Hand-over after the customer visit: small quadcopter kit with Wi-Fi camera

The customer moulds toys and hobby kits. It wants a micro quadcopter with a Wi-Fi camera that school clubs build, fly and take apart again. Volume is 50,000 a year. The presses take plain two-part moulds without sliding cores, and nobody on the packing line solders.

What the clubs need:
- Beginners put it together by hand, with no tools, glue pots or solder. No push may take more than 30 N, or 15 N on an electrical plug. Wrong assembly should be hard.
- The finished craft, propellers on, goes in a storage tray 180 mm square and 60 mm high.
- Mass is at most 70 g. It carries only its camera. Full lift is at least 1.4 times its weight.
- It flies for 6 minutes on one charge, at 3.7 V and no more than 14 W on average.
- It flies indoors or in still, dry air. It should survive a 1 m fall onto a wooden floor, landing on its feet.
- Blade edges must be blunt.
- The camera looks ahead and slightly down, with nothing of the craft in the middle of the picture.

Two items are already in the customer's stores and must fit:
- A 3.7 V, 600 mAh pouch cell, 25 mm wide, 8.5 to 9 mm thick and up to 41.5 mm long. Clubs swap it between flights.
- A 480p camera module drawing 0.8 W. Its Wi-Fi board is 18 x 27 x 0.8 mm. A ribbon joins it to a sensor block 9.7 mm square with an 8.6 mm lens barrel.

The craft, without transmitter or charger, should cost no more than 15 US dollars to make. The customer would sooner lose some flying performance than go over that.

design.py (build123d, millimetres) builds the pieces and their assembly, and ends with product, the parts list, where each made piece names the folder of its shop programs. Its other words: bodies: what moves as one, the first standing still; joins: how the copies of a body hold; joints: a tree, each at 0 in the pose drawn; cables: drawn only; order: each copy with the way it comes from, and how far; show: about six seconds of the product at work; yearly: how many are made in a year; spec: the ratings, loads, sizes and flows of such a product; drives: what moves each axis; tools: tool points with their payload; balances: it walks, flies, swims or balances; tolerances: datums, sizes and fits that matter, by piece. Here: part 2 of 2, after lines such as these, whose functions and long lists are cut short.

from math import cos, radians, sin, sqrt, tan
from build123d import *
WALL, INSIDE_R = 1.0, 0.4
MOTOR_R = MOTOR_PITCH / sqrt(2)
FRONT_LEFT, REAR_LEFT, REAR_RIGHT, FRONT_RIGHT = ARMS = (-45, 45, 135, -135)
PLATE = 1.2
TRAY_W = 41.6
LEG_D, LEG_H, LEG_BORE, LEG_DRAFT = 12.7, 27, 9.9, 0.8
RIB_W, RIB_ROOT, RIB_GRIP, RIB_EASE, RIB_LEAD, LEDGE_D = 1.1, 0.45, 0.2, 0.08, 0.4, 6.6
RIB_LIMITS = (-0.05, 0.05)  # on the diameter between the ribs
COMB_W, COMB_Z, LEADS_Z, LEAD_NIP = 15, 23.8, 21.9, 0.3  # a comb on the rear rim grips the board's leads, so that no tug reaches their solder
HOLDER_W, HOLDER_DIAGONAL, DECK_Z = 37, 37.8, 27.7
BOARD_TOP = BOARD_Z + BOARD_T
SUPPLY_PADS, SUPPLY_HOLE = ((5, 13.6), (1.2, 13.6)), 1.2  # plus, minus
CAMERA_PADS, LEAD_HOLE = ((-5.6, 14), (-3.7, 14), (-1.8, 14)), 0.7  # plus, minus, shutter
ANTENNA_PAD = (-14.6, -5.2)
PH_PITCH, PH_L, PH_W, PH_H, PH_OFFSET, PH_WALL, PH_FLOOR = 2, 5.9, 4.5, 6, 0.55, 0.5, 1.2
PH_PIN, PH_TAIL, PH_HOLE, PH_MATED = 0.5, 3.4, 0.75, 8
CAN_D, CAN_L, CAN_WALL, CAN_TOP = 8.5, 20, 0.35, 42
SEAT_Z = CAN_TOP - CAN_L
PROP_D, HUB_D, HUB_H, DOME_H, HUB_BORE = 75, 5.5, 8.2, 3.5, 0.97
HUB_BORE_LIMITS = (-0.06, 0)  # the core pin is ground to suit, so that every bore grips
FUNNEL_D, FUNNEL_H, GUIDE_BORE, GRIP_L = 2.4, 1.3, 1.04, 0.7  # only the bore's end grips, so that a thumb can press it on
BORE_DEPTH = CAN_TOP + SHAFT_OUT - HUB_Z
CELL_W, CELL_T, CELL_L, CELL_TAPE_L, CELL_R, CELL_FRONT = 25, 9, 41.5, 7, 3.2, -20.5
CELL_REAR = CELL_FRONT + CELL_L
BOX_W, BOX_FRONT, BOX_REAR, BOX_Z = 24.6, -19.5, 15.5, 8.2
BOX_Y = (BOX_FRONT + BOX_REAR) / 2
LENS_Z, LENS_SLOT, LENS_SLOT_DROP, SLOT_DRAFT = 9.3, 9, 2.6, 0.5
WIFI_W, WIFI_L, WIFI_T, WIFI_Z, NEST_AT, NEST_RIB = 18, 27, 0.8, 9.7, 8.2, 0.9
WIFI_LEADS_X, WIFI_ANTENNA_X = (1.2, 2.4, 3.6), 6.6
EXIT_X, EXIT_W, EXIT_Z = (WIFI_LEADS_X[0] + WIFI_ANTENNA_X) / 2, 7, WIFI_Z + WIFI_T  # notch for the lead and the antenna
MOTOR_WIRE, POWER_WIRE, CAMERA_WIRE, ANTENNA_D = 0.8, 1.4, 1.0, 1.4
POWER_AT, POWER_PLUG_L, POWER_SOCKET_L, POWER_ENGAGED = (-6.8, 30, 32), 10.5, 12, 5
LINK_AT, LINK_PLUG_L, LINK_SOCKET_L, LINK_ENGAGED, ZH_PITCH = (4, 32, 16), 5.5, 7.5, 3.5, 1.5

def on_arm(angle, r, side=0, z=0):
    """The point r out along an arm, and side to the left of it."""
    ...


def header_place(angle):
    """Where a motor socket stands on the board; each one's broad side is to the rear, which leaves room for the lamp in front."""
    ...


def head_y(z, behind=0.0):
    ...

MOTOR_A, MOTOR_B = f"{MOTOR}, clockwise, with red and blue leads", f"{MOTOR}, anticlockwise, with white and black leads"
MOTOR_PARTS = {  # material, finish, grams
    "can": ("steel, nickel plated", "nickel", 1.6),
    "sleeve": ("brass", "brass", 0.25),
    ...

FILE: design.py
CELL = "lithium polymer pouch cell 902540, 3.7 V, 600 mAh, 25 C, with protection board and leads"
CAMERA = "Wi-Fi camera module 480p, 3.7 V 0.8 W, with lens head, and its lead and antenna glued down"
ROTORS = ("front left rotor", "rear left rotor", "rear right rotor", "front right rotor")
PROPELLERS = ("Propeller A-1", "Propeller B-1", "Propeller A-2", "Propeller B-2")
SOCKETS = ("Red socket-1", "White socket-1", "Red socket-2", "White socket-2")
SPINS = (-1, 1, -1, 1)  # A turns clockwise, B anticlockwise


def motor_part(part, n):
    """The copy in motor n; motors 1 and 3 are the clockwise ones, 2 and 4 (B) the anticlockwise."""
    return f"Motor {part}{'' if n % 2 else ' B'}-{(n + 1) // 2}"


def rotor_parts(n):
    return [motor_part(part, n) for part in ("shaft", "commutator", "winding")]


def stator_parts(n):
    first = n if n < 3 else n + 2
    return [*(motor_part(part, n) for part in ("can", "sleeve", "magnet", "brush cap")), motor_part("bush", first), motor_part("bush", first + 2)]


UP, DOWN = [0, 0, 1], [0, 0, -1]
RED, BLUE, YELLOW, PALE = "#c0303a", "#2a6fb0", "#e0c020", "#f0e4e4"
ACROSS, BACK = (1, 0, 0), (0, 1, 0)


def lead(d, colour, points, start, end):
    """A wire in a smooth curve through points; it leaves the first along start and reaches the last along end."""
    at = [Vector(p) for p in points]
    ways = [Vector(start), *((b - a) / (b - a).length ** 2 + (c - b) / (c - b).length ** 2 for a, b, c in zip(at, at[1:], at[2:])), Vector(end)]
    return {"d": d, "finish": f"{colour} plastic", "through": [["frame", list(p), list(way.normalized())] for p, way in zip(at, ways)]}


def motor_lead(angle, colour, side, pin, turn):
    """From the brush cap out through the slit, in a loose turn round the arm, and down into the plug."""
    s, bend = side * (MOTOR_WIRE / 2 + 0.05), 5 * MOTOR_WIRE
    under = [on_arm(angle, MOTOR_R + 2 - bend * (1 - cos(radians(a))), s, SEAT_Z - bend * sin(radians(a))) for a in (0, 40, 80, 118)]
    slit = on_arm(angle, MOTOR_R - LEG_D / 2, s, SEAT_Z - 1.4)
    plug = header_place(angle) * Pos((pin - 1.5) * PH_PITCH, 0, BOARD_TOP + PH_MATED - 0.6)
    return lead(MOTOR_WIRE, colour, [*under, slit, *turn, plug.position], DOWN, DOWN)


def cell_lead(colour, way, loop):
    corner = (0.3 - CELL_W / 2, CELL_REAR - 3.5 - way * 0.8, DECK_Z + 3.6 + way * 0.6)
    plug = Vector(POWER_AT) + (POWER_ENGAGED - POWER_PLUG_L + 0.6, way * PH_PITCH / 2, 0)
    return lead(POWER_WIRE, colour, [corner, *loop, plug], (-1, 0, 0), ACROSS)


def through_comb(pad, x):
    """From a pad on the flight board out through the holder's notch and the slot at x in the frame's comb."""
    return [(*pad, BOARD_TOP + 0.2), *((x, TRAY_W / 2 + y, LEADS_Z) for y in (-PLATE - 0.6, 0.6))]


def supply_lead(colour, way, pad, loop):
    socket = Vector(POWER_AT) + (POWER_SOCKET_L - 0.6, way * PH_PITCH / 2, 0)
    return lead(POWER_WIRE, colour, [*through_comb(pad, pad[0]), *loop, socket], (0, 1, 0.5), (-1, 0, 0))


def feed_lead(colour, way, pad, loop):
    socket = Vector(LINK_AT) + (0.6 - LINK_SOCKET_L, way * ZH_PITCH, 0)
    slot = CAMERA_PADS[1][0] - way * (CAMERA_WIRE - LEAD_NIP / 3)
    return lead(CAMERA_WIRE, colour, [*through_comb(pad, slot), *loop, socket], (0, 1, 0.5), ACROSS)


def camera_exit(x):
    """From a pad on the Wi-Fi board out through the holder's notch."""
    return [(x, y, EXIT_Z + CAMERA_WIRE / 2) for y in (BOX_Y + WIFI_L / 2 - 1, BOX_REAR - WALL, BOX_REAR + 0.5)]


def camera_lead(colour, way, x, loop):
    plug = Vector(LINK_AT) + (LINK_PLUG_L - LINK_ENGAGED - 0.6, way * ZH_PITCH, 0)
    return lead(CAMERA_WIRE, colour, [*camera_exit(x), *loop, plug], BACK, (-1, 0, 0))


# Supply: the cell, 3.7 V and 15 A at most, feeds the board through the battery connector; pulling that plug stops everything.
# The cell's own protection board cuts off a short, an overcharge and a deep discharge.
# VBAT, 3.7 V, 3 A in the hover and 6.5 A at full throttle: motors 1 to 4 (J1 to J4, switched by Q1 to Q4, rated 5 A), the four lamps and the camera
# (J6, 0.22 A, with the shutter signal on the yellow lead).
# On the full 3.7 V a motor would draw 2.7 A against its propeller, and 5 A blocked. The controller reads each motor's current at its shunt (R14 to R17)
# and holds it to 2 A, the rating of motor and plug: that is 78 % duty on 3.7 V. At 60 g the hover takes 1.2 A at 52 %.
# The battery connector runs at its continuous rating in the hover, and at twice that in a climb. It could burn a hand or melt beside the cell,
# so a pair rated for 9 A must replace it before release.
# +3V0, from U5, 0.25 A at most: controller U1, gyroscope and accelerometer U2, radio U3 (antenna on J7) and barometer U4.
# There are no brakes, encoders or fans. The controller stops the motors on a blocked rotor (the shunts), a lost link (U3) or a low cell (R9, R10);
# its firmware is not part of this design.
CABLES = [
    # Motor leads: arm, colour, side of the slit, pin of the plug, places on the way
    motor_lead(FRONT_LEFT, RED, -1, 1, [(32, -34.5, 25.5), (27, -34.5, 27.5), (20, -33.5, 25.5), (15, -32, 20.5), (13.5, -29, 15), (19.5, -23, 11.5), (27, -16.5, 14.5), (29, -14, 23.5), (26, -14.5, 30), (21.5, -17, 32)]),
    motor_lead(FRONT_LEFT, BLUE, 1, 2, [(33, -33.5, 27), (28.5, -32, 30), (22.5, -30.5, 30), (15.5, -29, 27), (11.5, -27.5, 21.5), (12, -25.5, 15), (18, -21.5, 11.5), (25.5, -14.5, 14.5), (28, -13, 24), (25, -13.5, 31), (20, -15.5, 32.5)]),
    motor_lead(FRONT_RIGHT, "white", -1, 1, [(-35.5, -33.5, 27), (-36, -33.5, 35), (-34.5, -29.5, 38), (-33, -25, 34), (-31.5, -21.5, 21), (-29, -21, 14), (-24.5, -26.5, 12), (-20.5, -29.5, 16), (-20.5, -27.5, 24), (-20, -24, 31.5), (-18.5, -19.5, 32)]),
    motor_lead(FRONT_RIGHT, "black", 1, 2, [(-34, -35, 27), (-34.5, -31.5, 31), (-34, -26, 28), (-33, -23, 20), (-30.5, -23, 14), (-25, -29, 11.5), (-21.5, -31, 15.5), (-19.5, -28, 24.5), (-18.5, -25.5, 31), (-18.5, -21, 31.5)]),
    motor_lead(REAR_RIGHT, RED, 1, 1, [(-35, 34, 27), (-39.5, 30.5, 32.5), (-46.5, 27, 31.5), (-50, 25, 25), (-47, 24.5, 16), (-37, 26, 11.5), (-30.5, 32, 12.5), (-25, 34.5, 16), (-23, 32, 21), (-25, 27, 24.5), (-26, 23.5, 30.5), (-20, 18.5, 32)]),
    motor_lead(REAR_RIGHT, BLUE, -1, 2, [(-34, 34, 26), (-38, 31, 29.5), (-44.5, 28.5, 30.5), (-51, 26, 28.5), (-54, 24, 22), (-50, 23.5, 15), (-39, 24, 11), (-29.5, 30.5, 12), (-22.5, 33, 15.5), (-21.5, 29.5, 19.5), (-25.5, 25, 25), (-24, 23.5, 31), (-20.5, 20, 31.5)]),
    motor_lead(REAR_LEFT, "white", 1, 1, [(32.5, 34.5, 24), (26.5, 35, 22), (22.5, 34, 16), (26, 28, 11), (32, 24, 10.5), (37, 19.5, 14.5), (36, 17, 20.5), (29, 16.5, 27), (25.5, 15.5, 31), (21, 17.5, 32)]),
    motor_lead(REAR_LEFT, "black", -1, 2, [(32.5, 33.5, 24.5), (26.5, 33.5, 23), (22.5, 32, 16), (25, 27.5, 10.5), (31, 25.5, 9.5), (37.5, 21, 13.5), (37, 19, 20.5), (31.5, 18.5, 28), (25.5, 18, 32), (19.5, 17.5, 32.5)]),
    # Cell to battery connector, and on to the flight board
    cell_lead(RED, 1, [(-18, 17, 33.5), (-22.5, 21.5, 34), (-22, 27, 33), (-18, 30.5, 32.5)]),
    cell_lead("black", -1, [(-15.5, 19, 30.5), (-18, 22, 30.5), (-18, 25, 30.5), (-16.5, 27.5, 31)]),
    supply_lead(RED, 1, SUPPLY_PADS[0], [(8.5, 28, 19.5), (12.5, 31.5, 22), (12, 32.5, 29.5)]),
    supply_lead("black", -1, SUPPLY_PADS[1], [(4, 27.5, 20), (9.5, 30.5, 22.5), (10.5, 30, 28.5)]),
    # Flight board to camera, through the three-way connector
    feed_lead(RED, 1, CAMERA_PADS[0], [(-8, 26.5, 20.5), (-8.5, 31, 17.5)]),
    feed_lead("black", 0, CAMERA_PADS[1], [(-7, 27, 18), (-7, 28.5, 17)]),
    feed_lead(YELLOW, -1, CAMERA_PADS[2], [(-7, 27, 20), (-7, 28.5, 18.5)]),
    camera_lead(YELLOW, -1, WIFI_LEADS_X[0], [(2.5, 19.5, 10.5), (10, 25.5, 12.5), (10, 28, 14)]),
    camera_lead("black", 0, WIFI_LEADS_X[1], [(4, 20, 11.5), (10.5, 26, 14), (10, 30, 15.5)]),
    camera_lead(RED, 1, WIFI_LEADS_X[2], [(5.5, 20, 11), (11, 24.5, 14), (11.5, 31.5, 15.5)]),
    # The camera's antenna, and the radio's, a quarter wave of 31 mm in a pale sleeve
    lead(CAMERA_WIRE, "black", [*camera_exit(WIFI_ANTENNA_X), (9.5, 21.5, 12), (12, 28, 11)], BACK, BACK),
    lead(ANTENNA_D, PALE, [(*ANTENNA_PAD, BOARD_TOP + 0.2), (-17, -8.6, 21.7), (-22, -9.3, 22), (-26.5, -3, 25.5), (-26.5, 9, 24.5)], (-0.4, -1, 0.6), (0, 1, -0.2)),
]

product = {
    "name": "DIY micro quadcopter with Wi-Fi camera",
    "yearly": 50000,
    "pieces": {
        "Frame": {"folder": "frame", "material": "ABS", "finish": "black plastic"},
        "Battery holder": {"folder": "battery_holder", "material": "ABS", "finish": "black plastic"},
        "Propeller A": {"folder": "propeller_a", "material": "PA6", "finish": "#26272a plastic"},
        "Propeller B": {"folder": "propeller_b", "material": "PA6", "finish": "#26272a plastic"},
        "Camera holder": {"folder": "camera_holder", "material": "ABS", "finish": "black plastic"},
        "Camera lid": {"folder": "camera_lid", "material": "ABS", "finish": "black plastic"},
        "Tape": {"folder": "tape", "material": "foam", "finish": "black foam"},
        "Pad": {"folder": "pad", "material": "foam", "finish": "black foam"},
        "Cushion": {"folder": "cushion", "material": "foam", "finish": "black foam"},
        "Flight board": {"folder": "flight_board", "material": "FR4", "finish": "#10161f plastic"},
        "Red socket": {"bought": "JST B2B-PH-K header, 2 way, 2 A, red", "material": "nylon, tinned brass", "finish": "#c0282e plastic", "grams": 0.12},
        "White socket": {"bought": "JST B2B-PH-K header, 2 way, 2 A, white", "material": "nylon, tinned brass", "finish": "white plastic", "grams": 0.12},
        "Motor plug": {"bought": "JST PHR-2 plug, 2 A, crimped on the motor leads", "material": "nylon, tinned bronze", "finish": "white plastic", "grams": 0.12},
        **{f"Motor {part}{hand}": {"bought": motor, "material": material, "finish": finish, "grams": grams}
           for hand, motor in (("", MOTOR_A), (" B", MOTOR_B)) for part, (material, finish, grams) in MOTOR_PARTS.items()},
        "Cell": {"bought": CELL, "material": "foil pouch, lithium polymer", "finish": "aluminium", "grams": 14.5},
        "Cell tape": {"bought": CELL, "material": "circuit board under filament tape", "finish": "#aab8b0 plastic", "grams": 1},
        "Battery plug": {"bought": "Molex 51005 plug, 2 way, on the cell's leads", "material": "nylon, tinned bronze", "finish": "white plastic", "grams": 0.25},
        "Battery socket": {"bought": "Molex 51006 socket, 2 way, with 22 AWG leads", "material": "nylon, tinned bronze", "finish": "white plastic", "grams": 0.3},
        "Camera board": {"bought": CAMERA, "material": "circuit board", "finish": "#1d5a36 plastic", "grams": 1.8},
        "Camera ribbon": {"bought": CAMERA, "material": "polyimide", "finish": "#b87a1e plastic", "grams": 0.02},
        "Camera head": {"bought": CAMERA, "material": "polycarbonate", "finish": "black plastic", "grams": 0.35},
        "Camera lens": {"bought": CAMERA, "material": "coated acrylic", "finish": "#b0303c plastic", "grams": 0.01},
        "Camera plug": {"bought": "JST ZHR-3 plug, 1 A, on the camera's lead", "material": "nylon, tinned bronze", "finish": "white plastic", "grams": 0.08},
        "Camera socket": {"bought": "ZH inline socket, 3 way, 1 A, with leads", "material": "nylon, tinned bronze", "finish": "white plastic", "grams": 0.12},
    },
    "bodies": {"frame": ["Frame-1"], **{rotor: [*rotor_parts(n), propeller] for n, (rotor, propeller) in enumerate(zip(ROTORS, PROPELLERS), 1)}},
    "joins": [
        *[[motor_part("can", n), "Frame-1", "press"] for n in range(1, 5)],
        *[[propeller, motor_part("shaft", n), "press"] for n, propeller in enumerate(PROPELLERS, 1)],
        *[[name, "Flight board-1", "solder"] for name in SOCKETS],
        *[[f"Motor plug-{n}", name, "press"] for n, name in enumerate(SOCKETS, 1)],  # held by their contacts and lock ramps, and pulled by hand
        ["Battery holder-1", "Frame-1", "snap"],
        *[[f"Pad-{n}", "Battery holder-1", "glue"] for n in (1, 2)],
        *[[f"Cushion-{n}", "Battery holder-1", "glue"] for n in range(1, 5)],
        *[[f"Cushion-{n}", "Camera lid-1", "glue"] for n in (5, 6)],
        ["Cushion-7", "Camera head-1", "glue"],
        ["Cell tape-1", "Battery holder-1", "snap"],  # the cell rides over the latch, which rises behind its taped end; the two pads press it on the deck
        ["Cell tape-1", "Cell-1", "glue"],
        ["Camera lid-1", "Camera holder-1", "snap"],
        ["Tape-1", "Frame-1", "glue"],
        ["Tape-1", "Camera lid-1", "glue"],
        *[[f"{name} plug-1", f"{name} socket-1", "press"] for name in ("Battery", "Camera")],  # held by their contacts, and pulled by hand
    ],
    "joints": [{"name": rotor, "type": "hinge", "on": "frame", "moves": rotor, "at": on_arm(angle, MOTOR_R, 0, CAN_TOP), "axis": UP} for rotor, angle in zip(ROTORS, ARMS)],
    # Direct drive: 0.9 mN m an ampere and 0.74 ohm; rated at 2 A, and the peak is its stall torque. At 2 A a propeller turns at 14,600 rpm and lifts 0.25 N,
    # and the four 1.7 times the weight of 60 g; it hovers at 11,200 rpm. The speed is the free motor's
    "drives": [{"joint": rotor, "by": [motor_part("can", n), motor_part("shaft", n)], "rated": 0.0018, "peak": 0.0045, "speed": 39000 * 6, "brake": False} for n, rotor in enumerate(ROTORS, 1)],
    # It carries nothing but its own camera
    "tools": [{"on": "Camera lens-1", "at": [0, head_y(LENS_Z), LENS_Z], "payload_kg": 0}],
    "balances": True,  # it flies
    "cables": CABLES,
    "order": [
        {"put": ["Frame-1"]},
        {"group": "board", "steps": [
            {"put": ["Flight board-1"]},
            {"put": list(SOCKETS), "from": UP, "travel": 10},
            {"put": ["Camera socket-1"], "from": [0, 1, 0], "travel": 30}]},  # soldered on by its leads, as is the battery socket
        {"put": ["@board"], "from": UP, "travel": 20},
        *[{"put": stator_parts(n) + rotor_parts(n), "from": UP, "travel": 15} for n in range(1, 5)],
        {"put": [f"Motor plug-{n}" for n in range(1, 5)], "from": UP, "travel": 12},  # each plug comes on its unit's leads, as do the last two
        {"group": "battery", "steps": [
            {"put": ["Battery holder-1"]},
            {"put": ["Pad-1", "Pad-2", *(f"Cushion-{n}" for n in range(1, 5))], "from": DOWN, "travel": 30}]},
        {"put": ["@battery"], "from": UP, "travel": 45},
        {"put": ["Cell-1", "Cell tape-1"], "from": [0, 1, 0], "travel": 48},
        {"put": ["Battery socket-1"], "from": UP, "travel": 20},  # it has hung on the board's leads, and is now bent into place behind the cell
        {"group": "module", "steps": [
            {"put": ["Camera board-1", "Camera ribbon-1", "Camera head-1", "Camera lens-1"]},
            {"put": ["Cushion-7"], "from": [0, 1, 0], "travel": 40}]},
        {"group": "lid", "steps": [
            {"put": ["Camera lid-1"]},
            {"put": ["Cushion-5", "Cushion-6"], "from": DOWN, "travel": 10},
            {"put": ["Tape-1"], "from": UP, "travel": 10}]},
        {"group": "camera", "steps": [
            {"put": ["Camera holder-1"]},
            {"put": ["@module"], "from": UP, "travel": 20},
            {"put": ["@lid"], "from": UP, "travel": 15}]},
        {"put": ["@camera"], "from": DOWN, "travel": 25},
        {"put": list(PROPELLERS), "from": UP, "travel": 12},
        {"put": ["Camera plug-1"], "from": [1, 0, 0], "travel": 6},
        {"put": ["Battery plug-1"], "from": [-1, 0, 0], "travel": 8},
    ],
    "show": [
        {"light": True, "seconds": 0.8},
        {"move": {rotor: way * 720 for rotor, way in zip(ROTORS, SPINS)}, "seconds": 1.7},
        {"move": {rotor: way * 4320 for rotor, way in zip(ROTORS, SPINS)}, "seconds": 3.5, "steady": True},
    ],
    "tolerances": {
        "Frame": {"features": [{"at": on_arm(angle, MOTOR_R, 0, (SEAT_Z + LEG_H) / 2), "d": CAN_D - RIB_GRIP + RIB_EASE / 2, "size": RIB_LIMITS} for angle in ARMS]},
        **{name: {"features": [{"at": [HUB_BORE / 2, 0, BORE_DEPTH - GRIP_L / 2], "size": HUB_BORE_LIMITS}]} for name in ("Propeller A", "Propeller B")}},
    "spec": {"grams": 60, "size": [None, None, 52], "volts": 3.7, "watts": 14, "run_hours": 0.1, "loads": [
        *[{"on": propeller, "newtons": 0.3, "way": UP} for propeller in PROPELLERS],  # thrust, with a margin
        {"on": "Motor can-1", "newtons": 30, "way": DOWN},  # a thumb seats a motor or its propeller
        {"on": "Motor plug-1", "newtons": 15, "way": DOWN},
        {"on": "Cell-1", "newtons": 30, "way": DOWN}]},  # a thumb presses the battery holder home
}
